Stone yards and restoration firms keep asking us for a floor-standing six-axis robot arm with a milling spindle, to carve sandstone blocks into façade pieces and statues. They run the machine themselves, two shifts a day, and pay for every repair. So a fitter with hand tools and the yard hoist must be able to swap any motor in half a day, and I want few kinds of spares. Plan on 300 a year. Works cost without the cabinet should stay under €70,000.

It must carry 340 kg on the bare flange, with the centre of mass up to 300 mm in front of it; the spindle counts towards that. I need at least 2.9 m from the first axis to the wrist centre, no blind sector anywhere round the machine, and room to get at undercuts. Give me 15 kW at the cutter, 25 m/s at the rim of a diamond wheel, and 250 mm of depth into a hollow. It should come back to a point within 0.2 mm and make rapid moves at 60°/s on every axis with the spindle on. It lives in slurry and gets hosed down, so IP65. The whole thing may weigh 2,800 kg at most, because it rides on our track carriage.

Some things are fixed. The carriage has eight M24 anchors, in pairs 200 mm apart, 495 mm from the centre on each of four sides. The flange is ISO 9409-1-200-6-M12, and customers own ISO 7388 size 40 tool holders. The cabinet exists: 400 V three-phase, three 28 A and three 10 A servo drives, 24 V for brakes, a 40 A spindle inverter and one serial line. We have lathes, machining centres, a gantry mill, grinding, gear cutting, sheet metal, welding and paint in house, and suppliers for castings of all kinds, forgings, mouldings, extrusions, plating, heat treatment and electronics.

**Design reasoning**

## What each joint must hold

The worst pose is the arm stretched out level, with 340 kg centred 300 mm beyond the flange. Link masses are estimates until the first castings are weighed. Cutting stays within this, as the spindle uses only about 90 kg of the 340: 15 kW at 5,000 rpm is 28.6 N·m, or 0.5 kN at the rim of a 116 mm wheel.

| Axis | Need, kN·m | Drive rated / peak, kN·m |
|---|---|---|
| A1 | no static load | 8.9 / 23.1 |
| A2 | about 22, less 14 from a counterbalance | 8.9 / 23.1 |
| A3 | about 8 | 8.9 / 23.1 |
| A4, A5 | 340 × 9.81 × 0.59 m = 2.0, plus the wrist's front | 2.5 / 4.9 and 2.7 / 5.3 |
| A6 | 0.5 kN × 0.69 m = 0.34, plus about 0.1 from the spindle's weight | 1.7 / 3.4 |

Torque is motor × ratio × 0.82; on A1 to A3, which share one reducer, 48 N·m × 225 × 0.82 = 8.9 kN·m. The wrist reducers take 3.1 kN·m in normal work and 6.2 in an emergency. A1 turns about 9,000 kg·m², so its peak torque reaches the 60°/s asked for in about 0.4 s. Static tilt on its reducer is about 32 kN·m, against 44 allowed. Stopping A2 at peak torque at full stretch adds 23.1 + 14 − 22 = 15 about A2, and somewhat more about A1, 0.5 m behind it, which makes over 47: A2's torque must be limited there, or the reducer's maker must allow that peak.

## Layout choices

| Question | Loses | Chosen |
|---|---|---|
| Wrist at 2.9 m | Wrist bolted straight to the arm housing: 500 + 1,300 + 1,026 = 2,826 mm | A 500 mm tube between them: 3,326 mm |
| 22 kN·m on A2 | A stronger motor: 119 N·m at standstill, about 70 A from a 28 A drive | Hydropneumatic cylinder |
| Wrist motors | At the wrist: 37 kg × 9.81 × 1.4 m = 0.5 kN·m on A3, and plugs in the slurry | On the rear of the forearm |
| A1 end stop | Fixed block: block and dog cost 65 mm at radius 436, or 8.5° of blind sector | Trailing slider |
| Lines through A1 | Free loop: nothing carries its upper run | Rotary energy chain |

The tube is longer than the target needs. The spare 0.4 m lets the wrist stand off for undercuts, and leaves A2 at about 8 of its 8.9 kN·m, if the castings weigh what I estimate. A longer housing would give the same reach, but the extra length would need a bigger core package and gantry time. The tube needs only a lathe and a drill.

## Balancing the arm

The cylinder has a 100 mm bore and a 45 mm rod. At 95 bar it pulls 60 kN on a lever of 242 mm with the link level, which is 14 kN·m. The lug pin is 70 mm thick: 60 kN × 40 mm gives 71 MPa at the lug's face. The 60 mm pivot pin sees 113 MPa at its shoulder; the fatigue of both, with their notches, is still to be calculated. Both eyes have spherical bearings, because the overhung pins bend.

The motor cowl is A3's counterweight. Cast in iron, with walls up to 48 mm at the rear, I estimate it at over 200 kg about 0.6 m behind A3, or 1.2 kN·m. A light cover would leave A3 with some 9.2 kN·m, above its 8.9.

## Driving a wet wrist from 1.2 m away

Three 32 mm shafts, 990 mm long, run through the tube. Their first whirl is near 4,000 rpm; at 25 mm it would be near 3,100, too close to the motors' 3,000. They float in splined sleeves with funnels, so they can be fed in blind through the motor seats. A 3:1 spur stage puts each drive on a concentric shaft. A4's reducer is hollow. A5 and A6 go through mitre bevels and gears in the fork's legs. Cycloidal reducers with preloaded output bearings serve the 0.2 mm target. Lip seals, an O-ring and covers set in sealant keep slurry out.

## Turning past a full circle

A 39 mm dog under the column pushes a slider 73 mm either way, so metal meets pad at ±185.3° and the controller stops at ±185°. Peak torque gives 23.1 ÷ 0.436 = 53 kN there. The chain bends at a 200 mm radius and carries lines of 22, 36 and 14 mm side by side in 90 mm. A glide shelf supports its upper run.

## Spindle and hose

The tool flange is 250 mm across, as its standard asks; 222 mm would hold the screws but fall 28 mm short. The seats of the reducer's screws would cut away about half of the pilot wall, so a 160 mm ring is pressed in over them and forms the pilot. Two M6 screws draw it out when the reducer has to come off.

A bought 20 kW spindle sits square to the flange. Its arbor is 36 mm thick and 294 mm long, and is limited to 5,000 rpm. A 60 mm hose brings power, water and air, and a spring retractor pays out 270 mm.

## Pieces and processes at 300 a year

| Pieces | Material | Process and what it asks |
|---|---|---|
| Base, column, link arm | ductile iron | sand cast, gantry milled; draft, 4 mm stock on seats |
| Arm housing, extension, wrist housing, fork, swing body | aluminium A356 | sand cast, machined; light, for the carriage and A2 |
| Cowl | cast iron | sand cast; only its horn seats milled |
| Gears, A6 rod | 16MnCr5 | turned, hobbed, case-hardened; run-out beside splines |
| Long and stub shafts, counterbalance pins, stop metalwork, tool flange with its pilot ring, arbor | 42CrMo4 | turned or milled from heat-treated bar |
| Couplings, cartridges, idler pins, buffer blocks | C45 | turned or sawn |
| Adapter, input plate, leg covers, connector panel | aluminium 6061-T6 | milled, turned or laser-cut |
| Retractor box | aluminium 5052-H32, 6061-T6 rail | laser-cut, rolled, welded |
| Gland plate, retractor bracket, hub covers, chain driver and shelf | steel S235 | laser-cut, folded where needed |

The cost aim decides for sand castings over large weldments, one main motor and reducer for A1 to A3, and one wrist motor for A4 to A6.

Bought: motors with brakes and resolvers, reducers, bevel pairs, bearings, counterbalance, spindle, energy chain, retractor set and connectors.

## Cables and water

Power, data and media plug into a gasketed box at the base. A resolver board there serves all six axes over one serial line. A gland plate shuts the box off from the cable room, which is left wet and drained by eight 25 mm scuppers. The harness climbs the far side of the link arm.

## Building and repairing

Work goes upwards: base with stop, reducer, shelf and chain; column; link arm; forearm. The wrist is closed and filled on the bench. Then come tube, wrist, long shafts, rear motors, cowl, counterbalance, the rest of the harness, and the spindle.

Each motor leaves on four screws, A2's once its reducer's oil is drained. The rear three need the cowl off first: six screws and a hoist. A brake leaves with its motor, so link arm, forearm or wrist must be propped first. Gauge cartridges then restore each axis's zero.

## Check against the brief

| Target | Verdict |
|---|---|
| 340 kg, 300 mm out | to be tested; A2 and A3 hold about 8 kN·m of 8.9 |
| 2.9 m reach | met, 3,326 mm |
| No blind sector | met, 370° |
| 15 kW, 25 m/s | met, 20 kW and 30 m/s |
| 250 mm depth | met, 300 mm below the coolant nozzle |
| Room at undercuts | to be tested; A5 swings ±120° |
| 0.2 mm repeatability | to be tested |
| 60°/s with spindle | to be tested; gearing gives 80 to 130°/s |
| IP65 | to be tested |
| 2,800 kg | met on an estimate of 2,485 kg |
| Anchors, flange, taper, cabinet | met; the flange is 250 mm across, with a whole pilot wall |
| Motor swap in half a day | to be tested |
| Two shifts a day | not shown; the lives of reducers, bearings and gears must be calculated for a typical milling cycle |
| Few kinds of spares | met, two types of motor and four kinds of reducer on six axes; A1 to A3 share 225:1, where a ratio for each axis would make six kinds |
| €70,000 | not costed; castings and shared drives serve it, but quotes and shop hours must be added up before release |

Weak spots I accept, except where I say what must change:
- At top speed a main motor gives about half its torque, so the full 340 kg at full stretch must move slowly.
- No switch watches the counterbalance. If it loses pressure at full stretch and load, A2's brake (70 N·m × 225 = 16 kN·m) may not hold 22. Its gauge is read at every service. A pressure switch must trip the stop circuit, and A2's brake must exceed 22,000 ÷ 225 = 98 N·m by what it takes to stop the moving arm, which may lengthen the main motors. This need is missed. The brake's torque and size, the room for a longer motor, and the switch's setting and line to the cabinet have to be worked out. Switch and brake go in together: a trip alone would cut the drive and leave the arm to the weak brake. The model that follows has neither of them, nor larger end stops, and all three hold up its release.
- End stops are meant for peak torque and a run-on at a fifth of full speed (0.35 kJ on A1), not a full-speed crash. No sum yet shows that pads and brackets bear even that. They must be resized to stop full load at full speed; A1's slider may need a longer run. This need is missed too. On A1 such a crash brings 9,000 × 1.4² ÷ 2 = 8.8 kJ, or about 170 mm of travel at 53 kN, against a pad of 20 mm. Dampers and their stroke have to be worked out for each axis.
- The arbor bends about 0.2 mm at 15 kW, so finishing cuts must be light.
- With the hose fitted, A4 and A6 stay within half a turn.
- The lug pin comes out only with the link arm off.
- The connector panel's screws pass inside its gasket and need sealant under their heads.
- The chain supplier must confirm 5 kg/m over a free span of 730 mm.
- The column may keep a void of about 14 cm³ where its far wall meets the shoulder; the first casting gets checked there.

design.py (build123d, millimetres) builds the pieces and their assembly, and ends with product, the parts list, where each made piece names the folder of its shop programs. Its other words: bodies: what moves as one, the first standing still; joins: how the copies of a body hold; joints: a tree, each at 0 in the pose drawn; stops: copies that meet at the end of a range; loops: pins that close a linkage; couples: gears, screws, belts and cables; followers: pushed along until they touch; springs: their two ends; cables: drawn only; order: each copy with the way it comes from, and how far; show: about six seconds of the product at work; stands: false if it is held, hung or bolted down; mounted: what a wall, door or bench holds; pushed: stays until it is moved on; yearly: how many are made in a year; spec: the ratings, loads, sizes and flows of such a product; drives: what moves each axis; tools: tool points with their payload; tolerances: datums, sizes and fits that matter, by piece. Part 1 of 6:

FILE: design.py
"""Six-axis milling robot for 340 kg, with arm extension, sealed in-line wrist and stone spindle."""

import functools
import math
from collections import namedtuple

from build123d import *


# A milled region, seen from `face`: all within `radius` of the points `core`, from `top` down to `floor`.
# hollow: the radius within which the casting is open, or stays as cast; lead: the lead-in chamfer of a seat.
Cut = namedtuple("Cut", "name face top floor radius core hollow lead", defaults=(((0, 0),), 0, 0))
# Like holes in `face`. kind: plain, countersunk, blind, flat (blind), ream, blind ream, tap (blind) or tap through; seat: diameter and depth of a counterbore or countersink;
# frames: where slanted holes lie; deep: how far a tapping drill runs on, if it opens a passage.
Holes = namedtuple("Holes", "name face at spots d depth kind seat frames deep", defaults=("plain", None, (Pos(),), 0))
# The edges that are broken round the flat faces at one level. outlines: 1 for a face's rim, 2 for its window as well.
Rim = namedtuple("Rim", "name face at outlines", defaults=(1,))
# A turned piece: (diameter, z) corners of its outside and of its bore, z rising; each groove is (diameter of the land, of its floor, z from, z to), and may have a corner radius.
Turned = namedtuple("Turned", "outside inside chamfer grooves", defaults=((), 0.5, ()))
Clip = namedtuple("Clip", "seat groove thick slot band lug gap")
Key = namedtuple("Key", "width height length sunk hub")
Motor = namedtuple("Motor", "side length flange pilot pcd screw shaft shaft_length key plugs swivel")
Bearing = namedtuple("Bearing", "name bore outside width")
Gear = namedtuple("Gear", "module teeth width backlash", defaults=(0.12,))


def polar(radius, angle, centre=(0, 0)):
    return centre[0] + radius * math.cos(math.radians(angle)), centre[1] + radius * math.sin(math.radians(angle))


def ring(count, pcd, start=0, centre=(0, 0)):
    return [polar(pcd / 2, start + 360 * k / count, centre) for k in range(count)]


def corners(u0, u1, v0, v1):
    return [(u0, v0), (u1, v0), (u1, v1), (u0, v1)]


def steps(z, *lands):
    """The corners of a stepped round that starts at z; each land is (diameter, z of its end)."""
    starts = [z, *(end for _, end in lands)]
    return [corner for (d, end), start in zip(lands, starts) for corner in ((d, start), (d, end))]


def clip_grooves(clip, *starts):
    return [(clip.seat, clip.groove, z, z + clip.slot) for z in starts]


def half_gap(gear, r):
    """Half the angle of a gap between involute teeth, at radius r."""
    pitch = gear.module * gear.teeth / 2
    involute = lambda r: math.tan(math.acos(BASE_CIRCLE * pitch / r)) - math.acos(BASE_CIRCLE * pitch / r)
    return math.degrees((math.pi * gear.module / 2 + gear.backlash) / (2 * pitch) - involute(pitch) + involute(r))


def spline_teeth(size, length):
    """An involute spline of module 1, `size` across. It has the flanks and depth of a gear hob, not the 30 degrees of ISO 4156"""
    return Gear(1, size - 2, length, 0.03)


def reliefs(splines, corner=2):
    """The round-cornered grooves that the hob runs out into: below the last spline, and above any other."""
    *others, (size, start, _) = splines
    return [(d, d - 4.6, z, z + RUN_OUT + corner, corner) for d, z in [*((d, end - corner) for d, _, end in others), (size, start - RUN_OUT)]]


def spline_bore(size):
    """The corners of a hub's broached spline; a space lies on +x."""
    gear = spline_teeth(size, 0)._replace(backlash=0)
    flank = [(r, 180 / gear.teeth - half_gap(gear, r)) for r in (size / 2 + rise for rise in (-1.45, -1, -0.5, 0.1))]
    return [polar(r, 360 * k / gear.teeth + side * half) for k in range(gear.teeth) for side in (-1, 1) for r, half in flank[::-side]]


def gauge_notch(face, at, uv, d=6, frames=(Pos(),)):
    """The cone that a gauge cartridge's pin drops into at the axis's mastering angle."""
    return Holes("gauge notch", face, at + int(face[0] + "1"), [uv], d, 2, "blind", frames=frames)


def plumb(dip, roll):
    """The angles of A5 and A6 that set the spindle upright."""
    dip, roll = math.radians(dip), math.radians(roll)
    return math.degrees(math.atan(math.tan(dip) / math.cos(roll))), -math.degrees(math.asin(math.cos(dip) * math.sin(roll)))


CENTRE = ((0, 0),)

# ---------------------------------------------------------------- axes and pose
SHOULDER_OUT, SHOULDER_UP = 500, 1045
LINK_LENGTH = 1300
ARM_LENGTH, EXTENSION_LENGTH, WRIST_LENGTH = 500, 500, 525
ARM_DROP = 55
FLANGE_OUT = 290
LEAN, DIP, ROLL = 32, 6, 37  # link arm back from upright; forearm below level; A4
BEND, TWIST = plumb(DIP, ROLL)
A2_POSE, A3_POSE = -90 - LEAN, 90 + LEAN + DIP
A1_LIMIT, A2_LIMITS, A3_LIMITS, A4_LIMIT, A5_LIMIT, A6_LIMIT = 185, (-130, 20), (-100, 144), 350, 120, 350
A2_AT, A3_AT, ARM_AXIS = (-SHOULDER_OUT, SHOULDER_UP), (0, LINK_LENGTH), (0, -ARM_DROP)

# ---------------------------------------------------------------- standard parts and fits
PITCH = {3: 0.5, 4: 0.7, 5: 0.8, 6: 1, 8: 1.25, 10: 1.5, 12: 1.75, 16: 2, 20: 2.5, 33: 1.5}
CLEAR = {3: 3.4, 4: 4.5, 5: 5.5, 6: 6.6, 8: 9, 10: 11, 12: 13.5, 16: 17.5}
HEAD = {3: (5.5, 2.5), 4: (7, 3), 5: (8.5, 4), 6: (10, 5), 8: (13, 6), 10: (16, 8), 12: (18, 10), 16: (24, 14)}  # ISO 4762: head, socket
TIGHT, SLIP = 0.02, 0.04  # on the diameter of a shaft that is pressed in, or slid in
JOURNAL, SMALL_JOURNAL, SEAT, PILOT_PLAY, SPIGOT_PLAY = 0.014, 0.012, 0.012, 0.03, 0.2  # on that of a bearing's journal (m5) and seat (M7), of a reducer's pilot (h6), and of a spigot between castings
STOCK, EDGE_BREAK = 4, 0.5  # on the machined faces of castings; on cut edges that a hand meets
KEY_10 = Key(10, 8, 32, 5, 3.3)  # DIN 6885 A
B6005, B6204, B6205, B6207, B6302, B6014 = BALL_BEARINGS = (Bearing("6005", 25, 47, 12), Bearing("6204", 20, 47, 14), Bearing("6205", 25, 52, 15),
                                                            Bearing("6207", 35, 72, 17), Bearing("6302", 15, 42, 13), Bearing("6014", 70, 110, 20))
B32005, HK1512, HK2020 = Bearing("32005", 25, 47, 15), Bearing("HK1512", 15, 21, 12), Bearing("HK2020", 20, 26, 20)  # taper rollers; needle cups
CONE_RACE, CUP_RACE, CONE_RIBS, NEEDLE_D = [(17.2, 2.5), (15.3, 13)], [(21.7, 3.5), (19.1, 13)], (18.5, 16.2), 2  # (r, z) in the 32005; in the HK1512
BASE_CIRCLE, RUN_OUT = math.cos(math.radians(20)), 10  # share of the pitch circle; of the hob past a spline
SHIM = 1  # DIN 988, picked in steps of 0.05 about this size
CLIP_20, CLIP_25, CLIP_35, CLIP_50 = (Clip(20, 19, 1.2, 1.3, 2.6, 4, 3.6), Clip(25, 23.9, 1.2, 1.3, 3, 4.4, 4),
                                      Clip(35, 33, 1.5, 1.6, 3.9, 5.6, 5), Clip(50, 47, 2, 2.15, 5.1, 6.9, 6.3))  # DIN 471
CLIP_47 = Clip(47, 49.5, 1.75, 1.85, 4.4, 6.4, 7.3)  # DIN 472
DIAMOND_LAND = 0.3  # of a diamond pin's diameter; its lands lie square to the line from the round pin or pilot
PIN_ROOM = 0.5  # at each end of a pin that lies captive between two blind holes
SQUEEZE = 0.2  # of an O-ring's cord
SPOT_FACE = 20  # under the bonded seal of a plug
SUNK_HEAD = 13.5  # the countersink for ISO 10642 M6
# Each axis is mastered with a probe on a gauge cartridge: A1 at 0, A2 at -90, A3 at 95, A4 to A6 at 0.
GAUGE, LONG_GAUGE, SHORT_GAUGE, GAUGE_GAP = 40, 70, 12, 2  # from a cartridge's seat to its pin at rest, and on to the notched face
# Screws are of class 10.9, those of the reducers 12.9, with washers of 300 HV on aluminium. All are set with thread locker, which also seals the holes that are tapped through.
# A film of flange sealant closes the machined faces of motors, reducers, flat covers and plates; it isn't drawn

# ---------------------------------------------------------------- motors and reducers
MAIN_MOTOR = Motor(side=180, length=260, flange=14, pilot=130, pcd=200, screw=12, shaft=32, shaft_length=58, key=KEY_10, plugs=((27, 16, 34), (21, 44, -44)), swivel=-90)
WRIST_MOTOR = Motor(side=126, length=260, flange=10, pilot=110, pcd=145, screw=8, shaft=25, shaft_length=50, key=None, plugs=((21, 14, 12), (17, 14, -12)), swivel=180)
A1_MOTOR_TURN, A2_MOTOR_TURN, A3_MOTOR_TURN, PLUG_LENGTH = -90, 22, -8, 30
MOTOR_FACE, MOTOR_FACE_CORNER, OIL_CIRCLE = 208, 18, 216  # between the corners' centres of a main motor's milled face; of the fillers beside it
MAIN_RATIO = {"A1": 225, "A2": 225, "A3": 225}
WRIST_RATIO = {"A4": 67, "A5": 72, "A6": 46}
# Main reducer; z runs from the case's mounting face toward the output
RV_FLANGE_D, RV_BODY_D, RV_CARRIER_D, RV_INPUT_D = 480, 400, 350, 50
RV_SPIGOT, RV_FLANGE, RV_BODY, RV_OUTPUT, RV_INPUT = 25, 30, 92, 100, (-40, 60)
RV_POCKET, RV_PILOT = RV_SPIGOT + 2, 5
RV_CASE_BOLTS, RV_CARRIER_BOLTS = ring(24, 445, 7.5), ring(18, 290)
# Wrist reducers, likewise
WR_FLANGE_D, WR_BODY_D, WR_CARRIER_D, WR_INPUT_D = 214, 176, 150, 50
WR_SPIGOT, WR_FLANGE, WR_LONG_FLANGE, WR_NOSE = 26, 18, 54, 18
WR_CASE_BOLTS, WR_CARRIER_BOLTS, WR_DOWELS = ring(16, 196, 11.25), ring(12, 116, 15), ring(2, 116)
# The fork is centred on the A4 carrier by its pilot and on the A5 carrier by a round dowel; a diamond pin clocks each.
# Twelve screws at 45 kN carry 6200 N m by the friction of the degreased faces.
WR_DOWEL, WR_DOWEL_IN, WASHER = (10, 24), 10, (10.5, 20, 2)

FOOT, FOOT_WIDTH, FOOT_HEIGHT, FOOT_CORNER, FOOT_DRAFT, BASE_FLOOR = 1050, 330, 34, 30, 2.5, 22
FOOT_PLANS = [[polar(y, angle + 90, polar(x, angle)) for x, y in corners(420, FOOT / 2 - 32, FOOT_CORNER - FOOT_WIDTH / 2, FOOT_WIDTH / 2 - FOOT_CORNER)] for angle in range(0, 360, 90)]
DRUM = [(440, 0), (438, 50), (427, 456), (421, 462), (413, 462), (412, 520), (408, 524), (407, 562), (389, 562), (393, 450), (404, 432), (417, 30), (409, BASE_FLOOR)]
A1_FACE, DRUM_TOP, A1_GAUGE_AT = 475, max(z for _, z in DRUM), polar(398, 75)
PEDESTAL = [(272, BASE_FLOOR), (262, 32), (248, A1_FACE), (RV_BODY_D / 2 - STOCK, A1_FACE), (RV_BODY_D / 2 - STOCK - 1, 446), (0, 446), (0, 428), (200, 428), (230, 395), (244, 0)]
BOX_FACE, BOX_SIZE, BOX_DEPTH, BOX_WALL, BOX_UP = 450, (300, 200), 100, 5, 235
GASKET, GASKET_FITTED, GASKET_WIDTH, GLAND_PLATE = 3, 2.5, 9, 5
PANEL_OUT = GLAND_PLATE + BOX_DEPTH + 2 * GASKET_FITTED
POWER_SOCKET, DATA_SOCKET, MEDIA_SOCKET, DRAIN_SOCKET = (-95, 30), (-20, 55), (-85, -45), (-15, -60)
BOX_BOLTS, BOX_NECK = corners(-134, 134, BOX_UP - 84, BOX_UP + 84), 24
BASE_EARTH, PANEL_EARTH = (-131, 0), (40, 76)
BOX_EARTH = Holes("earth stud", "+y", BOX_SIZE[1] / 2, [(-20, 22)], CLEAR[8], BOX_WALL)
STOP_FACE, STOP_UP, STOP_TURN, DOG_RADIUS, DOG_D = 418, 463, 17, 436, 39
DOG_AT = polar(DOG_RADIUS, 90 + STOP_TURN)
# The stop's bracket is screwed to its base and the dowel holes are reamed through both; the two are then numbered as a pair.
STOP_BOLTS, STOP_DOWELS = ([(x, STOP_UP + 13) for x in row] for row in ((-95, -35, 35, 95), (-65, 65)))
ANCHORS = [p for a in (-495, 495) for b in (-100, 100) for p in ((a, b), (b, a))]  # M24 anchors
BASE_PINS = Holes("locating holes", "+z", FOOT_HEIGHT, ring(4, 990), 8, FOOT_HEIGHT)
BASE_DRAINS = Holes("oil drains", "-z", 428, ring(2, 300, 90), 8, 18, "tap through")  # too deep in the pedestal for a spot face, so both are sealed in their thread
GROMMET_HOLE = 20
GROMMET = Turned(steps(-22, (GROMMET_HOLE + 0.6, 0), (28, 3)), steps(-22, (13, 3)))  # for the drain hose
# The harness loops round the pedestal in a rotary energy chain, whose bend rolls half as far as the column turns
CHAIN_INSIDE, CHAIN_OUTSIDE, CHAIN_CIRCLE, CHAIN_R = (45, 90), (64, 110), 330, 200  # height and width of a link; radius of its middle about A1, and in the bend
CHAIN_PITCH, CHAIN_BAR, CHAIN_LANES = 64, (25, 8), {"power": 297, "media": 334, "data": 367}
CHAIN_FIXED, CHAIN_BEND, CHAIN_MOVING = -80, -210, -30  # angles about A1: the end on the floor, the middle of the bend, the end on the column
CHAIN_RADII, CHAIN_RUNS = ([CHAIN_CIRCLE + side * CHAIN_OUTSIDE[1] / 2 for side in (-1, 1)], [BASE_FLOOR + CHAIN_OUTSIDE[0] / 2 + rise for rise in (0, 2 * CHAIN_R)])
CHAIN_AXLE, CHAIN_TOP = (CHAIN_R / 2, sum(CHAIN_RUNS) / 2), CHAIN_RUNS[1] + CHAIN_OUTSIDE[0] / 2
CHAIN_FOOT, CHAIN_FOOT_SPAN, CHAIN_END, CHAIN_END_SPAN = 6, (CHAIN_FIXED - 6, CHAIN_FIXED + 7), 12, (CHAIN_MOVING - 14, CHAIN_MOVING)  # the chain's own end brackets
CHAIN_FOOT_BOLTS, CHAIN_END_BOLTS = ([polar(CHAIN_CIRCLE + side * 30, angle) for side in (-1, 1)] for angle in (CHAIN_FIXED + 4, CHAIN_MOVING - 8))
# The upper run settles on a glide shelf with a ramp at each end, which stands in the sector that the bend never enters
SHELF, SHELF_RADII, SHELF_SPAN, SHELF_RAMP = 5, (270, CHAIN_RADII[1]), (-85, 25), (10, 30, 20)  # ramp: level length, sloping length, degrees
SHELF_POST, SHELF_POST_ANGLES = (13, 390, 12), (-55, 18)  # across flats, length, depth of both threads
SHELF_KEY_HOLE = 16  # over each screw of the chain's foot, for the screw and a long key
SHELF_POSTS = [polar(r, angle) for angle in SHELF_POST_ANGLES for r in (SHELF_RADII[0] + 12, SHELF_RADII[1] - 12)]
SHELF_WORK = [Holes("post bolts", "+z", SHELF, SHELF_POSTS, CLEAR[6], SHELF, "countersunk", (SUNK_HEAD, (SUNK_HEAD - CLEAR[6]) / 2))]
SOLE_RIM = Rim("sole", "-z", 0, 2)
BASE_WORK = [
    Cut("sole", "-z", -STOCK - 1, 0, 560, hollow=235),
    Cut("reducer face", "+z", A1_FACE + STOCK, A1_FACE, 256, hollow=190),
    Rim("reducer face", "+z", A1_FACE),
    Cut("reducer seat", "+z", A1_FACE, A1_FACE - RV_POCKET, RV_BODY_D / 2, hollow=190, lead=1),
    Holes("reducer bolts", "+z", A1_FACE, RV_CASE_BOLTS, 16, 28, "tap"),
    Holes("anchor holes", "+z", FOOT_HEIGHT, ANCHORS, 25, FOOT_HEIGHT),
    BASE_PINS,
    gauge_notch("+z", DRUM_TOP, A1_GAUGE_AT),
    BASE_DRAINS,
    Holes("floor bolts", "-z", 0, CHAIN_FOOT_BOLTS + SHELF_POSTS, 6, BASE_FLOOR, "tap through"),
    Holes("scuppers", "+x", 440, [(0, BASE_FLOOR + 13)], 25, 35, frames=[Rot(0, 0, 45 + 90 * k + side) for k in range(4) for side in (-12, 12)]),  # the cable room drains between the feet
    Cut("box face", "+x", BOX_FACE + STOCK, BOX_FACE, 26, BOX_BOLTS),
    Rim("box face", "+x", BOX_FACE, 2),
    Holes("box bolts", "+x", BOX_FACE, BOX_BOLTS, 8, 18, "tap"),
    Holes("earth bolt", "+x", BOX_FACE, [(BASE_EARTH[0], BOX_UP + BASE_EARTH[1])], 8, 18, "tap"),
    Holes("drain hose way", "+x", 258, [(DRAIN_SOCKET[0], BOX_UP + DRAIN_SOCKET[1])], GROMMET_HOLE, 24),
    Holes("stop bolts", "-y", -STOP_FACE, STOP_BOLTS, 16, 42, "tap through", frames=[Rot(0, 0, STOP_TURN)]),
    Holes("stop dowels", "-y", -STOP_FACE, STOP_DOWELS, 16, 36, "ream", frames=[Rot(0, 0, STOP_TURN)]),
]
# The end stops bear their drive's peak torque, and a run-on at a fifth of full speed; faster moves are braked by the controller's limits.
STOP_LENGTH, STOP_WIDTH, STOP_HEIGHT, STOP_BED, STOP_END, STOP_PAD = 252, 54, 78, 32, 20, 20
STOP_ROD_AT, STOP_ROD_D, SLIDER = (-STOP_WIDTH / 2, 55), 30, (26, 50, 70)
STOP_TRAVEL = (STOP_LENGTH - SLIDER[0]) / 2 - STOP_END - STOP_PAD
STOP_WORK = [
    Cut("channel", "+z", STOP_HEIGHT, STOP_BED, 12, corners(STOP_END + 12 - STOP_LENGTH / 2, STOP_LENGTH / 2 - STOP_END - 12, -STOP_WIDTH - 1, 1)),
    Holes("bolt holes", "-y", -STOP_WIDTH, [(x, z - STOP_UP) for x, z in STOP_BOLTS], CLEAR[16], STOP_WIDTH),
    Holes("dowel holes", "-y", -STOP_WIDTH, [(x, z - STOP_UP) for x, z in STOP_DOWELS], 16, STOP_WIDTH, "ream"),
    Holes("set screw", "+z", STOP_HEIGHT, [((STOP_LENGTH - STOP_END) / 2, STOP_ROD_AT[0])], 6, 9, "tap through"),
    Holes("rod hole", "+x", STOP_LENGTH / 2, [STOP_ROD_AT], STOP_ROD_D, STOP_END, "ream"),
    Holes("rod hole", "-x", -STOP_LENGTH / 2, [STOP_ROD_AT], STOP_ROD_D, STOP_END, "ream"),
]
STOP_PAD_SIZE, STOP_PAD_WORK = (STOP_WIDTH, 2 * (STOP_HEIGHT - STOP_ROD_AT[1])), [Cut("rod hole", "+z", STOP_PAD, -0.5, STOP_ROD_D / 2 - 0.3)]
SLIDER_LIFT = 0.2
SLIDER_WORK = [Holes("rod hole", "+x", SLIDER[0] / 2, [(0, STOP_ROD_AT[1] - STOP_BED - SLIDER_LIFT)], STOP_ROD_D, SLIDER[0], "ream")]
DOG_PEG, DOG_SEAT = 40, 60
DOG = Turned(steps(-27, (DOG_D, 0), (DOG_PEG + 2 * TIGHT, DOG_SEAT), (48, DOG_SEAT + 6)))
PANEL = 5
BOARD, BOARD_AT, BOARD_LIFT = (110, 110, 1.6), (65, 0), 12
BOARD_BOLTS = corners(-50, 50, -50, 50)
BOARD_INLET, RESOLVER_PLUGS, PLUG_TOP = (45, 0), [(x, y) for y in (-46, 46) for x in (-29, 0, 29)], 4
BOX_HOLES = [((y, z - BOX_UP), CLEAR[8]) for y, z in BOX_BOLTS]
# The gland plate shuts the connector box off from the cable room; each gland seals and holds its line: place, thread, line
GLANDS, GLAND_LENGTH = {"Power": (POWER_SOCKET, 32, 22), "Data": (BOARD_AT, 25, 14), "Media": (MEDIA_SOCKET, 50, 36), "Drain": (DRAIN_SOCKET, 20, 12)}, 28
GLAND_HOLES = [*((at, size + 0.5) for at, size, _ in GLANDS.values()), (BASE_EARTH, CLEAR[8]), *BOX_HOLES]
PANEL_HOLES = [(POWER_SOCKET, 50.5), (DATA_SOCKET, 25.5), (MEDIA_SOCKET, 50.5), (DRAIN_SOCKET, 16.5), (PANEL_EARTH, CLEAR[8]), *BOX_HOLES,
               *(((BOARD_AT[0] + u, BOARD_AT[1] + v), 3.6) for u, v in BOARD_BOLTS)]

# ---------------------------------------------------------------- rotating column
PLATE_D, PLATE_UNDER, PLATE_TOP = 924, A1_FACE + RV_OUTPUT - RV_PILOT, 594
A1_MOTOR_FACE, A2_FACE, A2_MOTOR_FACE = 605, 70, 23
BARREL_AT, BARREL_D = (-SHOULDER_OUT + 8, SHOULDER_UP - 14), 522
RIM_AT, RIM_D, RIM_OUT, RIM_SLANT = (-SHOULDER_OUT + 20, SHOULDER_UP - 28), 500, 95, 8
RECESS_AT, RECESS_D = (-SHOULDER_OUT + 26, SHOULDER_UP - 28), 330
WALL, RIB = 22, 16
WALL_PLAN = [(-480, 5), (-330, 2), (-235, -12), (-186, -70), (-120, -156), (0, -194), (140, -180), (300, -137), (450, -109), (640, -100)]
BAY_PLAN = [(-480, 27), (-330, 24), (-224, 8), (-167, -58), (-106, -138), (0, -172), (136, -158), (295, -115), (448, -87), (640, -78)]
WALL_TOP = [(-400, 1245), (-330, 1212), (-230, 1145), (-137, 1084), (-38, 1028), (86, 976), (331, 918), (495, 905)]
WALL_TAIL = [(495, 905), (578, 820), (622, 690), (630, PLATE_UNDER)]
# Ribs: (x, z, y of the free edge)
TOP_RIB = [(-385, 1236, -104), (-320, 1208, -120), (-230, 1148, -148), (-137, 1087, -198), (-38, 1031, -222), (86, 979, -218), (210, 944, -194), (331, 921, -160), (420, 912, -138), (497, 907, -122)]
UPPER_RIB = [(-305, 980, -128), (-225, 936, -172), (-157, 897, -215), (-62, 855, -240), (54, 818, -240), (155, 797, -220), (255, 782, -190), (360, 773, -156), (468, 770, -118)]
LOWER_RIB = [(-440, 846, -100), (-364, 806, -150), (-290, 772, -202), (-210, 740, -245), (-129, 715, -270), (-25, 693, -272), (78, 678, -250), (190, 666, -210), (310, 659, -146)]
# Front gusset: (z, near end, far end) in plan
GUSSET = [(585, (-300, -170), (-425, 58)), (650, (-385, -160), (-437, 58)), (715, (-468, -125), (-468, 58)), (790, (-545, -70), (-535, 58))]
GUSSET_LIP, GUSSET_WALL = (70, 45, 26, 12), 30
PIVOT_AT, PIN_D, PIVOT_FACE, CHEEK_FACE = (464, 830), 60, -122, 250
# The far wall takes the counterbalance's pull from the pivot round the A1 motor to the shoulder
CHEEK_Y = (182, 216)
FAR_WALL_TOP, FAR_WALL_TAIL = [(-320, 1130), (-130, 950), (40, 882), (440, 872)], [(508, 800), (375, 585)]
FAR_WALL_PLAN, FAR_WINDOW = [(-300, 22), (-232, 44), (-78, sum(CHEEK_Y) / 2), (540, sum(CHEEK_Y) / 2)], [(85, 690), (160, 690)]
SLOT, SLOT_LEG = corners(315, 335, -50, 90), corners(325, 480, 92, 98)
SLOT_BOLTS, SLOT_X, SLOT_LINES = [(402, 40), (402, 150)], 325, {"power": -50, "data": 0, "media": 80}
ENTRY, ENTRY_BOLTS = 18, corners(283, 367, -45, 55)
# The driver hangs under the plate and carries the chain's moving end; its screws go in from above, behind the wall, once the column is on
DRIVER, DRIVER_WIDTH, DRIVER_X, DRIVER_Y = 5, 70, 260, (-240, -150, -40)  # y of the lower flange's end, of the web, and of the upper flange's end
DRIVER_UNDER = CHAIN_TOP + 1 + CHAIN_END
DRIVER_BOLTS, DRIVER_RISE = [(DRIVER_X, y) for y in (-100, -55)], PLATE_UNDER - DRIVER_UNDER
DRIVER_PATH = [(y, z) for span, z in ((DRIVER_Y[:2], DRIVER / 2), (DRIVER_Y[1:], DRIVER_RISE - DRIVER / 2)) for y in span]
DRIVER_HOLES = [(y, DRIVER_X - x) for x, y in CHAIN_END_BOLTS]
DRIVER_WORK = [Holes("column bolts", "+z", DRIVER_RISE, [(y, 0) for _, y in DRIVER_BOLTS], 6, DRIVER, "tap through")]
CHAIN_END_TAPS = Holes("driver bolts", "+z", DRIVER_UNDER, CHAIN_END_BOLTS, 6, CHAIN_END, "tap through")
FORK_POCKETS = [(-215, -255), (130, -300)]
LIFT_BOLTS = [(x, y + dy) for x, y in FORK_POCKETS for dy in (-45, 45)]
COLUMN_BOX_AT, COLUMN_BOX_FACE, JUNCTION_EARS = (225, 60), PLATE_TOP + 15, (-60, 60)
# The buffers of A2 and A3 stand on the mitred ends of a block on the reducer's flange, and run in a notch of the link's hub
BUFFER, BUFFER_RADIUS, BUFFER_UP = (48, 38, 45), 230, 39
BUFFER_ANGLE, OVERRUN = 27, 0.5  # of a buffer's face from the block's middle; degrees from the end of the controller's range to a buffer
BUFFER_AT = polar(BUFFER[2], BUFFER_ANGLE - 90, polar(BUFFER_RADIUS, BUFFER_ANGLE))
BLOCK_ANGLES, BLOCK_X, BLOCK_HIGH, BLOCK_SEAT = (30, 150), (203, 248), 58, 23
BLOCK_BOLTS = [RV_CASE_BOLTS[0], RV_CASE_BOLTS[-1]]
BLOCK_WORK = [Holes("bolts", "+z", BLOCK_HIGH, BLOCK_BOLTS, CLEAR[16], BLOCK_HIGH),
              Cut("saddle", "+z", BLOCK_HIGH, BLOCK_HIGH - BLOCK_SEAT, 13, BLOCK_BOLTS),
              *(Holes("buffer holes", face, -s * BUFFER[2], [(BUFFER_RADIUS, BUFFER_UP)], 10, 17, "tap", frames=[Rot(0, 0, s * BUFFER_ANGLE)]) for face, s in (("+y", 1), ("-y", -1)))]
RATING_PLATE, RATING_PLATES, RATING_BOLTS = (108, 56, 2), [(419, -125, 700), (534, -109, 694)], [(-45, 0), (45, 0)]
RATING_TAPS = [Holes("rating plate bolts", "-y", y, [(x + u, z) for u, _ in RATING_BOLTS], 6, 40, "tap through") for x, y, z in RATING_PLATES]
OIL_ROOM = 232  # cast relief in the faces that the reducers' carriers bear on
WALL_PORT, BARREL_PORT = (-20, 632), (-25, 990)
A1_OIL = Holes("oil fillers", "+z", A1_MOTOR_FACE + STOCK, ring(2, OIL_CIRCLE), 8, 32, "tap through")
A2_OIL = Holes("oil fillers", "-y", A2_MOTOR_FACE - STOCK, ring(2, OIL_CIRCLE, 90 - A2_MOTOR_TURN, A2_AT), 8, 23, "tap through")
A1_GAUGE = Holes("A1 gauge hole", "+z", DRUM_TOP + GAUGE_GAP + GAUGE, [A1_GAUGE_AT], 8, 34, "tap through")
A2_NOTCH_AT, A2_NOTCH_FACE = polar(280, 45), 116
A2_GAUGE = Holes("A2 gauge hole", "-y", A2_NOTCH_FACE - GAUGE_GAP - LONG_GAUGE, [(A2_AT[0] + A2_NOTCH_AT[0], A2_AT[1] + A2_NOTCH_AT[1])], 8, 24, "tap through")
COLUMN_PINS = Holes("tooling holes", "+z", PLATE_TOP, [polar(435, angle) for angle in (65, 150, 250, 315)], 8, PLATE_TOP - PLATE_UNDER)
COLUMN_WORK = [
    Cut("A1 pilot", "-z", PLATE_UNDER, PLATE_UNDER + RV_PILOT, RV_CARRIER_D / 2, hollow=121, lead=1),
    Cut("A1 motor face", "+z", A1_MOTOR_FACE + STOCK, A1_MOTOR_FACE, MOTOR_FACE_CORNER, ring(4, MOTOR_FACE, 45)),
    *(Cut("A1 filler face", "+z", A1_MOTOR_FACE + STOCK, A1_MOTOR_FACE, SPOT_FACE / 2 + 3, [at]) for at in A1_OIL.spots),
    Cut("A1 motor seat", "+z", A1_MOTOR_FACE, PLATE_UNDER, MAIN_MOTOR.pilot / 2, hollow=55, lead=1),
    Cut("A1 bolt face", "+z", A1_MOTOR_FACE + STOCK, A1_MOTOR_FACE, 159, hollow=141),
    Holes("A1 bolts", "+z", A1_MOTOR_FACE, RV_CARRIER_BOLTS, CLEAR[16], 30),
    Holes("A1 motor bolts", "+z", A1_MOTOR_FACE, ring(4, MAIN_MOTOR.pcd, 45 - A1_MOTOR_TURN), 12, 30, "tap through"),
    A1_OIL,
    COLUMN_PINS,
    Cut("A2 reducer face", "+y", A2_FACE + STOCK, A2_FACE, 246, [A2_AT], 190),
    Cut("A2 reducer seat", "+y", A2_FACE, A2_FACE - RV_POCKET, RV_BODY_D / 2, [A2_AT], 185, 1),
    Holes("A2 reducer bolts", "+y", A2_FACE, [(A2_AT[0] + u, A2_AT[1] + v) for u, v in RV_CASE_BOLTS], 16, 28, "tap"),
    Cut("A2 motor face", "-y", A2_MOTOR_FACE - STOCK, A2_MOTOR_FACE, MOTOR_FACE_CORNER, ring(4, MOTOR_FACE, 45 - A2_MOTOR_TURN, A2_AT)),
    *(Cut("A2 filler face", "-y", A2_MOTOR_FACE - STOCK, A2_MOTOR_FACE, SPOT_FACE / 2 + 3, [at]) for at in A2_OIL.spots),
    Cut("A2 motor seat", "-y", A2_MOTOR_FACE, A2_FACE - 20, MAIN_MOTOR.pilot / 2, [A2_AT], 55, 1),
    Holes("A2 motor bolts", "-y", A2_MOTOR_FACE, ring(4, MAIN_MOTOR.pcd, 45 - A2_MOTOR_TURN, A2_AT), 12, 20, "tap through"),
    A2_OIL,
    *RATING_TAPS,
    Cut("pivot cap face", "-y", PIVOT_FACE - STOCK, PIVOT_FACE, 50, [PIVOT_AT]),
    Cut("near pivot seat", "-y", PIVOT_FACE, -68, PIN_D / 2, [PIVOT_AT], 0, 1),
    Cut("cheek face", "+y", CHEEK_FACE + STOCK, CHEEK_FACE, 60, [PIVOT_AT]),
    Cut("far pivot seat", "+y", CHEEK_FACE, CHEEK_Y[0] - 4, PIN_D / 2, [PIVOT_AT], 0, 1),
    Cut("dog face", "+z", PLATE_UNDER + DOG_SEAT + STOCK, PLATE_UNDER + DOG_SEAT, 44, [DOG_AT]),
    Cut("dog seat", "+z", PLATE_UNDER + DOG_SEAT, PLATE_UNDER, DOG_PEG / 2, [DOG_AT], 0, 1),
    A1_GAUGE,
    A2_GAUGE,
    Holes("entry bolts", "+z", PLATE_TOP, ENTRY_BOLTS, 6, PLATE_TOP - PLATE_UNDER, "tap through"),
    *(Cut("driver bolt face", "+z", PLATE_TOP + 1, PLATE_TOP - 1, 8, [at]) for at in DRIVER_BOLTS),
    Holes("driver bolts", "+z", PLATE_TOP - 1, DRIVER_BOLTS, CLEAR[6], PLATE_TOP - 1 - PLATE_UNDER),
    Holes("cover bolts", "+z", PLATE_TOP, SLOT_BOLTS, 8, PLATE_TOP - PLATE_UNDER, "tap through"),
    Holes("box bolts", "+z", COLUMN_BOX_FACE, [(COLUMN_BOX_AT[0], COLUMN_BOX_AT[1] + v) for v in JUNCTION_EARS], 8, 18, "tap"),
    Holes("fork pocket bolts", "+z", PLATE_TOP, LIFT_BOLTS, 16, PLATE_TOP - PLATE_UNDER, "tap through"),
]

# ---------------------------------------------------------------- counterbalance (cylinder
# Charged to 76 bar with the link upright, it pulls 60 kN at 95 bar with the link level, and takes 14 kN m off A2.
LEVER = 250
BALANCER_Y, EYE_WIDTH = 290, 50
LUG_ANGLE = math.degrees(math.atan2(PIVOT_AT[1] - SHOULDER_UP, PIVOT_AT[0] + SHOULDER_OUT))  # no moment with the link upright
LUG_AT = polar(LEVER, LUG_ANGLE)
LUG_Y = (165, CHEEK_FACE)
BORE, ROD_D, BARREL_END, ROD_LENGTH = 100, 45, 580, 660
BORE_SPAN, OIL_WAY, GALLERY_Y = (72, 535), 12, 72  # the oil leaves at the very end of the bore, 45 past the piston at the limit of A2
VESSEL_D, VESSEL_THREAD, VESSEL_SPAN, VESSELS = 160, 33, (10, 410), [(-85, 162), (85, 162)]
EYE_Y = (BALANCER_Y - EYE_WIDTH / 2 - 0.2, BALANCER_Y + EYE_WIDTH / 2 + 0.2)
PIVOT_PIN = Turned(steps(PIVOT_FACE + 0.5, (PIN_D - SLIP, CHEEK_FACE), (72, EYE_Y[0]), (PIN_D - SLIP, EYE_Y[1])), chamfer=1)
LUG_PIN_D = 70  # the pull swings round this pin, so it has no shoulder where it bends
# The lug pin is pressed in from behind. Its head lies sunk in the lug, clear of the buffer block, and keeps it from working out
LUG_HEAD_D, LUG_HEAD_Y, LUG_RELIEF = 80, (LUG_Y[0] - 3, LUG_Y[0] + 3), 3
# The pins bend under the pull, so each eye has a spherical plain bearing of ISO 12240-1, series E, between spacer rings; the width is its outer ring's
GE60, GE70 = Bearing("GE 60", PIN_D, 90, 36), Bearing("GE 70", LUG_PIN_D, 105, 40)
BARREL_EYE_D, ROD_EYE_D = 116, 140
LUG_PIN = Turned(steps(LUG_HEAD_Y[0], (LUG_HEAD_D, LUG_HEAD_Y[1]), (LUG_PIN_D + 2 * TIGHT, CHEEK_FACE - 1)) + steps(CHEEK_FACE, (LUG_PIN_D - SLIP, EYE_Y[1])), chamfer=1,
                 grooves=[(LUG_PIN_D + 2 * TIGHT, LUG_PIN_D - 1, LUG_HEAD_Y[1], LUG_HEAD_Y[1] + LUG_RELIEF)])
EYE_SPACER = Turned(steps(CHEEK_FACE, (88, EYE_Y[0])), steps(CHEEK_FACE, (LUG_PIN_D + 0.2, EYE_Y[0])))
LUG_PIN_WORK = [Holes("cap bolt", "+z", EYE_Y[1], CENTRE, 16, 30, "tap")]
PIVOT_PIN_WORK = [*LUG_PIN_WORK, Holes("cap bolt", "-z", PIVOT_FACE + 0.5, CENTRE, 16, 30, "tap")]
PIN_CAP_THICK = 12
PIN_CAP = Turned([(88, 0), (88, 7), (76, PIN_CAP_THICK)], steps(0, (CLEAR[16], PIN_CAP_THICK)))

# ---------------------------------------------------------------- link arm
A3_FACE, LINK_PARTING, LINK_WALL = 140, 192, 28
HUB_D, HUB_WALL, HUB_POCKET_D, HUB_COVER_D, HUB_COVER = 516, 30, 326, 366, 3
# Rows along the link: z, front and rear edge
LINK_ROWS = [(60, -172, 232, 128, 246), (200, -160, 248, 124, 300), (370, -152, 243, 146, 332), (520, -146, 226, 175, 342), (700, -142, 203, 176, 346),
             (880, -140, 178, 176, 350), (1030, -146, 160, 176, 352), (1130, -160, 170, 178, 350), (1240, -175, 180, 182, 338)]
HUBS = [((0, 0), A2_FACE, 254), (A3_AT, A3_FACE, 338)]  # centre, the reducer's mounting face, the cover's seat
HUB_COVER_BOLTS = ring(6, 348)
# Both flanks of the lug sweep into the hub on a wide blend, as the pull bends it to and fro. Rows: y, and the radius just under the hub's cone where the blend ends
LUG_D, LUG_BLEND, LUG_ROWS = 128, 30, [(LUG_Y[0] - 4, 251), (200, 235), (244, 207), (LUG_Y[1] + STOCK, 195)]
BLOCK_SWEEPS = [[BLOCK_ANGLES[0] - 90 - limit for limit in A2_LIMITS], [BLOCK_ANGLES[1] - 90 + limit for limit in A3_LIMITS[::-1]]]
A3_GAUGE_RADIUS, A3_NOTCH_FACE = 304, 150
LINK_PORT, LINK_BOSS, LINK_PAD = (35, 514), polar(A3_GAUGE_RADIUS, -71, A3_AT), corners(-58, 46, 900, 995)
LINK_RIBS = [(-45, 275, 365), (84, 300, 380)]
CONDUIT_CLAMPS, CLAMP_FACE = [(30, 480), (15, 920)], 356
LINK_OIL = [Holes("oil drains", "+y", face + RV_OUTPUT + HUB_WALL, ring(2, 200, 0, at), 8, HUB_WALL, "tap through") for at, face, _ in HUBS]
LINK_WORK = [
    *(work for at, face, seat in HUBS for work in (
        Cut("reducer pilot", "-y", face + RV_OUTPUT - RV_PILOT, face + RV_OUTPUT, RV_CARRIER_D / 2, [at], 122, 1),
        Cut("cover seat", "+y", seat + STOCK, seat, HUB_COVER_D / 2 + 2, [at], 155),
        Cut("bolt face", "+y", face + RV_OUTPUT + HUB_WALL + STOCK, face + RV_OUTPUT + HUB_WALL, 160, [at], 122),
        Holes("reducer bolts", "+y", face + RV_OUTPUT + HUB_WALL, [(at[0] + u, at[1] + v) for u, v in RV_CARRIER_BOLTS], CLEAR[16], HUB_WALL),
        Holes("cover bolts", "+y", seat, [(at[0] + u, at[1] + v) for u, v in HUB_COVER_BOLTS], 6, 12, "tap"))),
    *LINK_OIL,
    *(Cut("drain face", "+y", holes.at + 1, holes.at - 1, SPOT_FACE / 2, [at]) for holes in LINK_OIL for at in holes.spots),
    Cut("lug face", "+y", HUBS[0][2] + STOCK, LUG_Y[1], 66, [LUG_AT]),
    Cut("lug pin counterbore", "-y", LUG_Y[0] - 4, LUG_HEAD_Y[1], LUG_HEAD_D / 2 + 1, [LUG_AT]),
    Cut("lug pin seat", "+y", LUG_Y[1], LUG_HEAD_Y[1] - 1, LUG_PIN_D / 2, [LUG_AT], 0, 1),
    gauge_notch("-y", A2_NOTCH_FACE, A2_NOTCH_AT),
    gauge_notch("-y", A3_NOTCH_FACE, LINK_BOSS, 18),
    Holes("clamp bolts", "+y", CLAMP_FACE, [(x + u, z) for x, z in CONDUIT_CLAMPS for u in (-60, 60)], 8, 14, "tap"),
]

# ---------------------------------------------------------------- arm housing, extension and cowl
ARM_REAR, ARM_WALL, A3_MOTOR_FACE = 255, 15, -150
SEAM_D, SEAM, SEAM_PILOT, ARM_BORE = 312, 22, 240, 228
SEAM_BOLTS = ring(16, 288, 11.25)
# Rows along the arm: x, half width, bottom, top, fullness
ARM_ROWS = [(-490, 134, -189, 79, 2), (-380, 135, -190, 100, 2.4), (-250, 137, -194, 142, 3), (-110, 138, -202, 182, 3.6), (20, 138, -210, 218, 4),
            (110, 138, -212, 238, 4)]
ARM_TAIL, HORN_SEATS, HORN_TIP, HORN_SEAT_START = (-138, 138, -180, 150), (-186, 190), 114, 134
HORN_BOLTS = [(150, -35), (150, 35), (195, 0)]
SHAFT_CIRCLE, SHAFT_ANGLES = 88, {"A4": 90, "A5": 220, "A6": 320}
SHAFTS = {axis: polar(SHAFT_CIRCLE, angle) for axis, angle in SHAFT_ANGLES.items()}
REAR_MOTORS = [(y, z - ARM_DROP) for y, z in SHAFTS.values()]
REAR_PADS = [*(corners(y - 58, y + 58, z - 58, z + 58) for y, z in REAR_MOTORS), corners(-18, 18, -56, -22)]
MOTOR_PAD = [polar(r, a - A3_MOTOR_TURN) for r, a in ((100, -45), (100, 45), (170, 158), (175, 208))]
PAD_BOLTS, PAD_PIN = [polar(158, 160 - A3_MOTOR_TURN), polar(162, 206 - A3_MOTOR_TURN)], polar(136, 215 - A3_MOTOR_TURN)
GAUGE_LUG, LIFTING_EAR = [(45, -292), (105, -280), (150, -190), (45, -220)], (92, 258)
TOOLING_LUG = [polar(266, angle) for angle in (122, 131)]
PLATE_FACE, PLATE_BOLTS = -162, corners(-430, -300, -100, 0)
BRACKET_FACE, BRACKET_BOLTS = 142, corners(-395, -315, -35, 35)
ARM_BOX_AT, ARM_BOX_FACE = (-110, 0), 204
ARM_WORK = [
    Cut("A3 reducer face", "+y", A3_FACE + STOCK, A3_FACE, 256, hollow=190),
    Cut("A3 reducer seat", "+y", A3_FACE, A3_FACE - RV_POCKET, RV_BODY_D / 2, hollow=185, lead=1),
    Cut("seal seat", "+y", A3_FACE - RV_POCKET - 1, 102, 36, lead=1),
    Cut("shaft way", "+y", 102, 88, 30),
    Holes("A3 reducer bolts", "+y", A3_FACE, RV_CASE_BOLTS, 16, 28, "tap"),
    Cut("A3 motor face", "-y", A3_MOTOR_FACE - STOCK, A3_MOTOR_FACE, 30, MOTOR_PAD),
    Cut("A3 motor seat", "-y", A3_MOTOR_FACE, -138, MAIN_MOTOR.pilot / 2, hollow=55, lead=1),
    Holes("A3 motor bolts", "-y", A3_MOTOR_FACE, [*ring(4, MAIN_MOTOR.pcd, 45 - A3_MOTOR_TURN), *PAD_BOLTS], 12, 20, "tap"),
    Holes("pad pin hole", "-y", A3_MOTOR_FACE, [PAD_PIN], 10, 14, "blind"),
    *(Cut("plate boss", "-y", PLATE_FACE - STOCK, PLATE_FACE, 22, [at]) for at in PLATE_BOLTS),
    Holes("plate bolts", "-y", PLATE_FACE, PLATE_BOLTS, 8, 18, "tap"),
    Cut("front face", "-x", -ARM_LENGTH - STOCK, -ARM_LENGTH, 162, [ARM_AXIS], 105),
    Cut("front pilot", "-x", -ARM_LENGTH, -ARM_LENGTH + 7, SEAM_PILOT / 2, [ARM_AXIS], 105, 1),
    Holes("extension bolts", "-x", -ARM_LENGTH, [(y, z - ARM_DROP) for y, z in SEAM_BOLTS], 10, SEAM, "tap through"),
    *(Cut("wrist motor face", "+x", ARM_REAR + STOCK, ARM_REAR, 12, pad) for pad in REAR_PADS),
    *(Cut("wrist motor seat", "+x", ARM_REAR, ARM_REAR - 22, WRIST_MOTOR.pilot / 2, [at], 45, 1) for at in REAR_MOTORS),
    Holes("wrist motor bolts", "+x", ARM_REAR, [p for at in REAR_MOTORS for p in ring(4, WRIST_MOTOR.pcd, 45, at)], 8, 18, "tap"),
    *(Cut("horn face", "+x", 214, HORN_SEAT_START, 11, [(-70, z + 11 * side), (70, z + 11 * side)]) for z, side in zip(HORN_SEATS, (-1, 1))),
    Rim("A3 reducer face", "+y", A3_FACE), Rim("A3 motor face", "-y", A3_MOTOR_FACE), Rim("plate boss", "-y", PLATE_FACE),
    Rim("front face", "-x", -ARM_LENGTH), Rim("wrist motor face", "+x", ARM_REAR),
    Holes("cowl bolts", "+z", HORN_SEATS[1], HORN_BOLTS, 12, 24, "tap"),
    Holes("cowl bolts", "-z", HORN_SEATS[0], HORN_BOLTS, 12, 26, "tap through"),
    Holes("bracket bolts", "+z", BRACKET_FACE, BRACKET_BOLTS, 8, 18, "tap"),
    Holes("box bolts", "+z", ARM_BOX_FACE, [(ARM_BOX_AT[0], v) for v in JUNCTION_EARS], 8, 18, "tap"),
    Holes("gauge hole", "-y", A3_NOTCH_FACE - GAUGE_GAP - GAUGE, [polar(A3_GAUGE_RADIUS, -76)], 8, 26, "tap through"),
    Holes("tooling holes", "+y", 130, TOOLING_LUG, 8, 24),
    Holes("tooling holes", "+y", 134, [(42, -292), (108, -276)], 8, 26),
    Holes("plugged holes", "+x", ARM_REAR - 2, [(y * side, z) for y, z in ((86, -25), (80, 12)) for side in (-1, 1)], 8, 18, "tap through"),
]
# Extension: z runs from the wrist's face to the arm's
WRIST_D, INPUT_PLATE_D, INPUT_PLATE_X = 272, 236, (556, 586)

EXTENSION = Turned([(WRIST_D, 0), (WRIST_D, 60), (262, 110), (256, 440), (264, 470), (264, EXTENSION_LENGTH - SEAM), (SEAM_D, EXTENSION_LENGTH - SEAM),
                    (SEAM_D, EXTENSION_LENGTH), (SEAM_PILOT - SPIGOT_PLAY, EXTENSION_LENGTH), (SEAM_PILOT - SPIGOT_PLAY, EXTENSION_LENGTH + 6)],
                   steps(0, (INPUT_PLATE_D, INPUT_PLATE_X[1] + 4 - WRIST_LENGTH), (ARM_BORE, EXTENSION_LENGTH + 6)), 1)
WRIST_BOLTS = ring(16, 252, 11.25)
EXTENSION_WORK = [Holes("wrist bolts", "-z", 0, WRIST_BOLTS, 8, 20, "tap"), Holes("arm bolts", "+z", EXTENSION_LENGTH, SEAM_BOLTS, CLEAR[10], SEAM)]
# The cowl is the forearm's counterweight, thick toward the rear
COWL_ROWS = [(HORN_TIP, 104, -216, 236, 3.4), (260, 162, -238, 276, 3.8), (420, 182, -250, 310, 3.8), (600, 182, -260, 336, 3.5), (750, 176, -264, 342, 3)]
COWL_END, COWL_EDGE, COWL_WALL, COWL_FRONT_WALL, COWL_MID, COWL_CHEEK = 836, 60, 48, 19, 30, 138
# Each flank is scooped, from a rim at the surface down to a notch round the motors
NOTCH = [(100, 192), (220, 190), (330, 168), (445, 120), (500, 37), (440, -70), (350, -140), (250, -184), (100, -188)]
SCOOP = [(100, 262), (250, 250), (400, 220), (585, 160), (662, 55), (590, -58), (450, -140), (280, -210), (100, -245)]
HORN_BOLT_FACES = (HORN_SEATS[0] - 18, HORN_SEATS[1] + 28)
HORN_PAD, HORN_PAD_CORNER = corners(HORN_TIP + 10, 206, -46, 46), 8  # both bolt pads run on into the shell
HORN_PLAY = 0.25  # the cowl slides on along its upper horn, and the screws then draw the long lower horn up
COWL_EYES = Holes("lifting holes", "+x", COWL_END, corners(-70, 70, COWL_MID - 150, COWL_MID + 150), 8, COWL_WALL, "tap through")
COWL_WORK = [
    Cut("horn seats", "-x", HORN_TIP, 216, 12, corners(-75, 75, HORN_SEATS[0] + 12 - HORN_PLAY, HORN_SEATS[1] - 12), hollow=1),
    Holes("upper bolts", "+z", HORN_BOLT_FACES[1], HORN_BOLTS, CLEAR[12], 34),
    Holes("lower bolts", "-z", HORN_BOLT_FACES[0], HORN_BOLTS, CLEAR[12], 24),
    COWL_EYES,
]

# ---------------------------------------------------------------- wrist (x from the wrist centre toward the elbow
A4_FACE, A5_FACE, A6_FACE = 388, -66, -190
FORK_REAR, LEG_IN = A4_FACE - WR_FLANGE - WR_NOSE, WR_FLANGE + WR_NOSE - A5_FACE
# The wrist is closed, filled with fluid grease and run in on the bench. Every gear room has plugs, which A4 and A5 turn up to fill and down to drain.
SPIGOT_END, CAP_RING, WHEEL_ROOM = INPUT_PLATE_X[0], (76, 2.5), 142
WRIST_HOUSING = Turned([(218, A4_FACE), (218, 420), (WRIST_D - 2, 521), (WRIST_D - 2, WRIST_LENGTH), (INPUT_PLATE_D - SPIGOT_PLAY, WRIST_LENGTH), (INPUT_PLATE_D - SPIGOT_PLAY, SPIGOT_END)],
                       [(WR_BODY_D, A4_FACE), (WR_BODY_D, 440), (WHEEL_ROOM, 455), (WHEEL_ROOM, SPIGOT_END)])
WRIST_BOLT_FACE, PORT_TURN = WRIST_LENGTH - 19, 22.5
PINION, WHEEL, LEG_GEAR = Gear(2, 22, 22), Gear(2, 66, 22), Gear(2.5, 50, 20)
WHEEL_X = {"A4": 471, "A5": 502, "A6": 531}
SPLINE, WHEEL_SPLINES = B32005.bore, {"A4": WR_INPUT_D, "A5": B6207.bore, "A6": HK2020.bore}
SPLINE_TIP, BROACHED = SPLINE - 0.2, 3  # a hub is bored so much under its spline's size
WHEEL_BLANKS = {axis: Turned(steps(0, (WHEEL.module * (WHEEL.teeth + 2), WHEEL.width)), steps(0, (d - BROACHED, WHEEL.width))) for axis, d in WHEEL_SPLINES.items()}
# Each pinion runs between a needle cup in the floor of its pocket and a ball bearing, which the input plate holds against the housing.
POCKET_D, POCKET_FLOORS = 49, {axis: x - 2 for axis, x in WHEEL_X.items()}
COUPLING_LENGTH, A3_COUPLING_LENGTH, COUPLED = 150, 80, 39  # and how far each shaft reaches in
PINION_END = INPUT_PLATE_X[1] + 14 + COUPLED
PINION_SPLINES = [(SPLINE, PINION_END - COUPLED, PINION_END)]
PINION_BLANKS = {axis: Turned(steps(POCKET_FLOORS[axis] - HK1512.width, (HK1512.bore, x), (PINION.module * (PINION.teeth + 2), x + PINION.width), (30, INPUT_PLATE_X[0]),
                                    (B6205.bore + JOURNAL, INPUT_PLATE_X[1] + 2)) + steps(INPUT_PLATE_X[1] + 3, (SPLINE_TIP, PINION_END)), grooves=reliefs(PINION_SPLINES))
                 for axis, x in WHEEL_X.items()}
INPUT_BOLTS, INPUT_DOWELS = ([polar(100, angle) for angle in row] for row in ((60, 120, 190, 250, 290, 350), (25, 155)))
INPUT_PIN, INPUT_PIN_OUT, COVER_PIN, COVER_PIN_OUT = (8, 24), 12, (6, 16), 8  # a round and a diamond pin locate the input plate, and likewise the near leg cover
# The gauges of A4 and A6 reach over their reducer's flange on a bar: width, thickness, and the places of its screws from the cartridge
HOLDER, HOLDER_BOLTS = (20, 10), {"A4": (50, 63), "A6": (85, 97)}
HOLDER_WORK = {axis: [Holes("gauge hole", "+z", HOLDER[1], CENTRE, 8, HOLDER[1], "tap through"), Holes("bolts", "+z", HOLDER[1], [(x, 0) for x in row], CLEAR[6], HOLDER[1])]
               for axis, row in HOLDER_BOLTS.items()}
HOLDER_END, HOLDER_LIFT, FORK_R = 8, SHORT_GAUGE + GAUGE_GAP - HOLDER[1], 104
A4_GAUGE_X, A6_GAUGE_X, A4_HOLDER_FACE = 348, -268, FORK_R + HOLDER_LIFT
WRIST_HOUSING_WORK = [
    Holes("reducer bolts", "-z", A4_FACE, WR_CASE_BOLTS, 8, 25, "tap"),
    Holes("bolt pockets", "-z", 450, WRIST_BOLTS, 14, WRIST_BOLT_FACE - 450, "flat"),
    Holes("extension bolts", "+z", WRIST_LENGTH, WRIST_BOLTS, CLEAR[8], WRIST_LENGTH - WRIST_BOLT_FACE),
    *(work for axis, floor in POCKET_FLOORS.items() for work in (
        Cut("pinion pocket", "+z", SPIGOT_END, floor, POCKET_D / 2, [SHAFTS[axis]]),
        Cut("needle seat", "+z", floor, floor - HK1512.width - 0.5, HK1512.outside / 2 - TIGHT, [SHAFTS[axis]], 0, 0.5))),
    Holes("plate bolts", "+z", SPIGOT_END, INPUT_BOLTS, 8, 23, "tap"),
    Holes("plate dowels", "+z", SPIGOT_END, INPUT_DOWELS, INPUT_PIN[0], INPUT_PIN[1] - INPUT_PIN_OUT + PIN_ROOM, "blind ream"),
    Holes("oil filler", "-x", -118, [(0, 432)], 8, 32, "tap through", (30, 10), [Rot(0, 0, PORT_TURN)]),
    Holes("grease ports", "+x", 118, [(0, 432)], 8, 32, "tap through", (SPOT_FACE, 10), [Rot(0, 0, PORT_TURN)]),
    Holes("holder bolts", "+x", A4_HOLDER_FACE, [(0, A4_GAUGE_X + x) for x in HOLDER_BOLTS["A4"]], 6, 12, "tap"),
    Cut("holder face", "+x", A4_HOLDER_FACE + 2, A4_HOLDER_FACE, 5, corners(-13, 13, A4_FACE, 416)),
]
KEY_IN = 19  # from a shaft's end to the middle of its key
INPUT_PLATE, PINION_SEAL = Turned(steps(INPUT_PLATE_X[0], (INPUT_PLATE_D - 2 * SPIGOT_PLAY, INPUT_PLATE_X[1]))), (25, 47, 7)
INPUT_PLATE_WORK = [
    *(work for at in SHAFTS.values() for work in (
        Cut("bearing seat", "-z", INPUT_PLATE_X[0], INPUT_PLATE_X[0] + B6205.width, (B6205.outside + TIGHT) / 2, [at], 0, 0.5),
        Cut("shaft way", "-z", INPUT_PLATE_X[0] + B6205.width, INPUT_PLATE_X[1] - 5, 21, [at]),
        Cut("seal seat", "+z", INPUT_PLATE_X[1], INPUT_PLATE_X[1] - PINION_SEAL[2], PINION_SEAL[1] / 2, [at], 0, 0.5))),
    Cut("rod bearing seat", "-z", INPUT_PLATE_X[0], INPUT_PLATE_X[0] + B6302.width, (B6302.outside + TIGHT) / 2, lead=0.5),
    Cut("rod relief", "-z", INPUT_PLATE_X[0] + B6302.width, INPUT_PLATE_X[0] + B6302.width + 2, 18),
    Holes("bolts", "-z", INPUT_PLATE_X[0], INPUT_BOLTS, CLEAR[8], INPUT_PLATE_X[1] - INPUT_PLATE_X[0]),
    Holes("dowel holes", "-z", INPUT_PLATE_X[0], INPUT_DOWELS, INPUT_PIN[0], INPUT_PIN_OUT + PIN_ROOM, "blind ream"),
]
# A long shaft floats between two greased sleeves, whose funnels catch its pointed ends up to 15 off the axis; its loose splines bear 0.2 degrees.
COUPLING, COUPLING_PLAY = Turned(steps(0, (46, COUPLING_LENGTH)), [*steps(0, (SPLINE - BROACHED, COUPLING_LENGTH - 18)), (43, COUPLING_LENGTH)]), 0.1
A3_COUPLING = Turned(steps(0, (50, A3_COUPLING_LENGTH)), steps(0, (MAIN_MOTOR.shaft, A3_COUPLING_LENGTH)))
COUPLING_WORK = [Holes("set screws", "-x", -COUPLING.outside[0][0] / 2, [(0, 20)], 6, 12.5, "tap through")]
A3_COUPLING_WORK = [Holes("set screws", "-x", -A3_COUPLING.outside[0][0] / 2, [(0, 20), (0, A3_COUPLING_LENGTH - 20)], 6, 11, "tap through")]
MOTOR_X = WRIST_LENGTH + EXTENSION_LENGTH + ARM_LENGTH + ARM_REAR
COUPLING_X = (PINION_END - COUPLED, MOTOR_X - WRIST_MOTOR.shaft_length + COUPLED)
DRIVE_SHAFT_D, DRIVE_SHAFT_LENGTH = 32, 990  # whirls only above the motor's top speed
DRIVE_SHAFT_X = (sum(COUPLING_X) - DRIVE_SHAFT_LENGTH) / 2
DRIVE_SHAFT_SPLINES = [(SPLINE, 0, 37), (SPLINE, DRIVE_SHAFT_LENGTH - 37, DRIVE_SHAFT_LENGTH)]
DRIVE_SHAFT_END = [(13, 0), *steps(8, (SPLINE_TIP, 48)), (DRIVE_SHAFT_D, 53)]
DRIVE_SHAFT = Turned([*DRIVE_SHAFT_END, *((d, DRIVE_SHAFT_LENGTH - z) for d, z in DRIVE_SHAFT_END[::-1])], grooves=reliefs(DRIVE_SHAFT_SPLINES))
A3_SHAFT_START, A3_SHAFT_LENGTH = A3_MOTOR_FACE + MAIN_MOTOR.shaft_length + 2, 236
A3_SHAFT = Turned(steps(0, (MAIN_MOTOR.shaft - SLIP, A3_SHAFT_LENGTH)), chamfer=1,
                  grooves=[(MAIN_MOTOR.shaft, 27, -A3_SHAFT_START - 10, -A3_SHAFT_START + 10)])  # waisted where the A4 shaft crosses it
IDLER_X = LEG_GEAR.module * LEG_GEAR.teeth
APEX = 2 * IDLER_X  # of the bevel pairs in the fork
FORK_FRONT, CAVITY_D, CAVITY_FLOOR = 196, 160, 332
SWING_D, SWING_FAR, NECK_D, NECK_FLAT = 236, 98, 214, 97
LEG_FLOOR, LEG_OUT, LEG_POCKET_R, LEG_COVER = 118, 158, 69, 10
LEG_END_R, LEG_HALF, LEG_REAR, LEG_CORNER = 93, 86, 338, 40
LEG_BOLTS = [(-58, -55), (-58, 55), *((x, z) for x in (100, 200, 295) for z in (-78, 78)), (329, 0)]
FRONT_COVER_D, FRONT_COVER, FRONT_BOLTS = 190, 8, ring(6, 176)
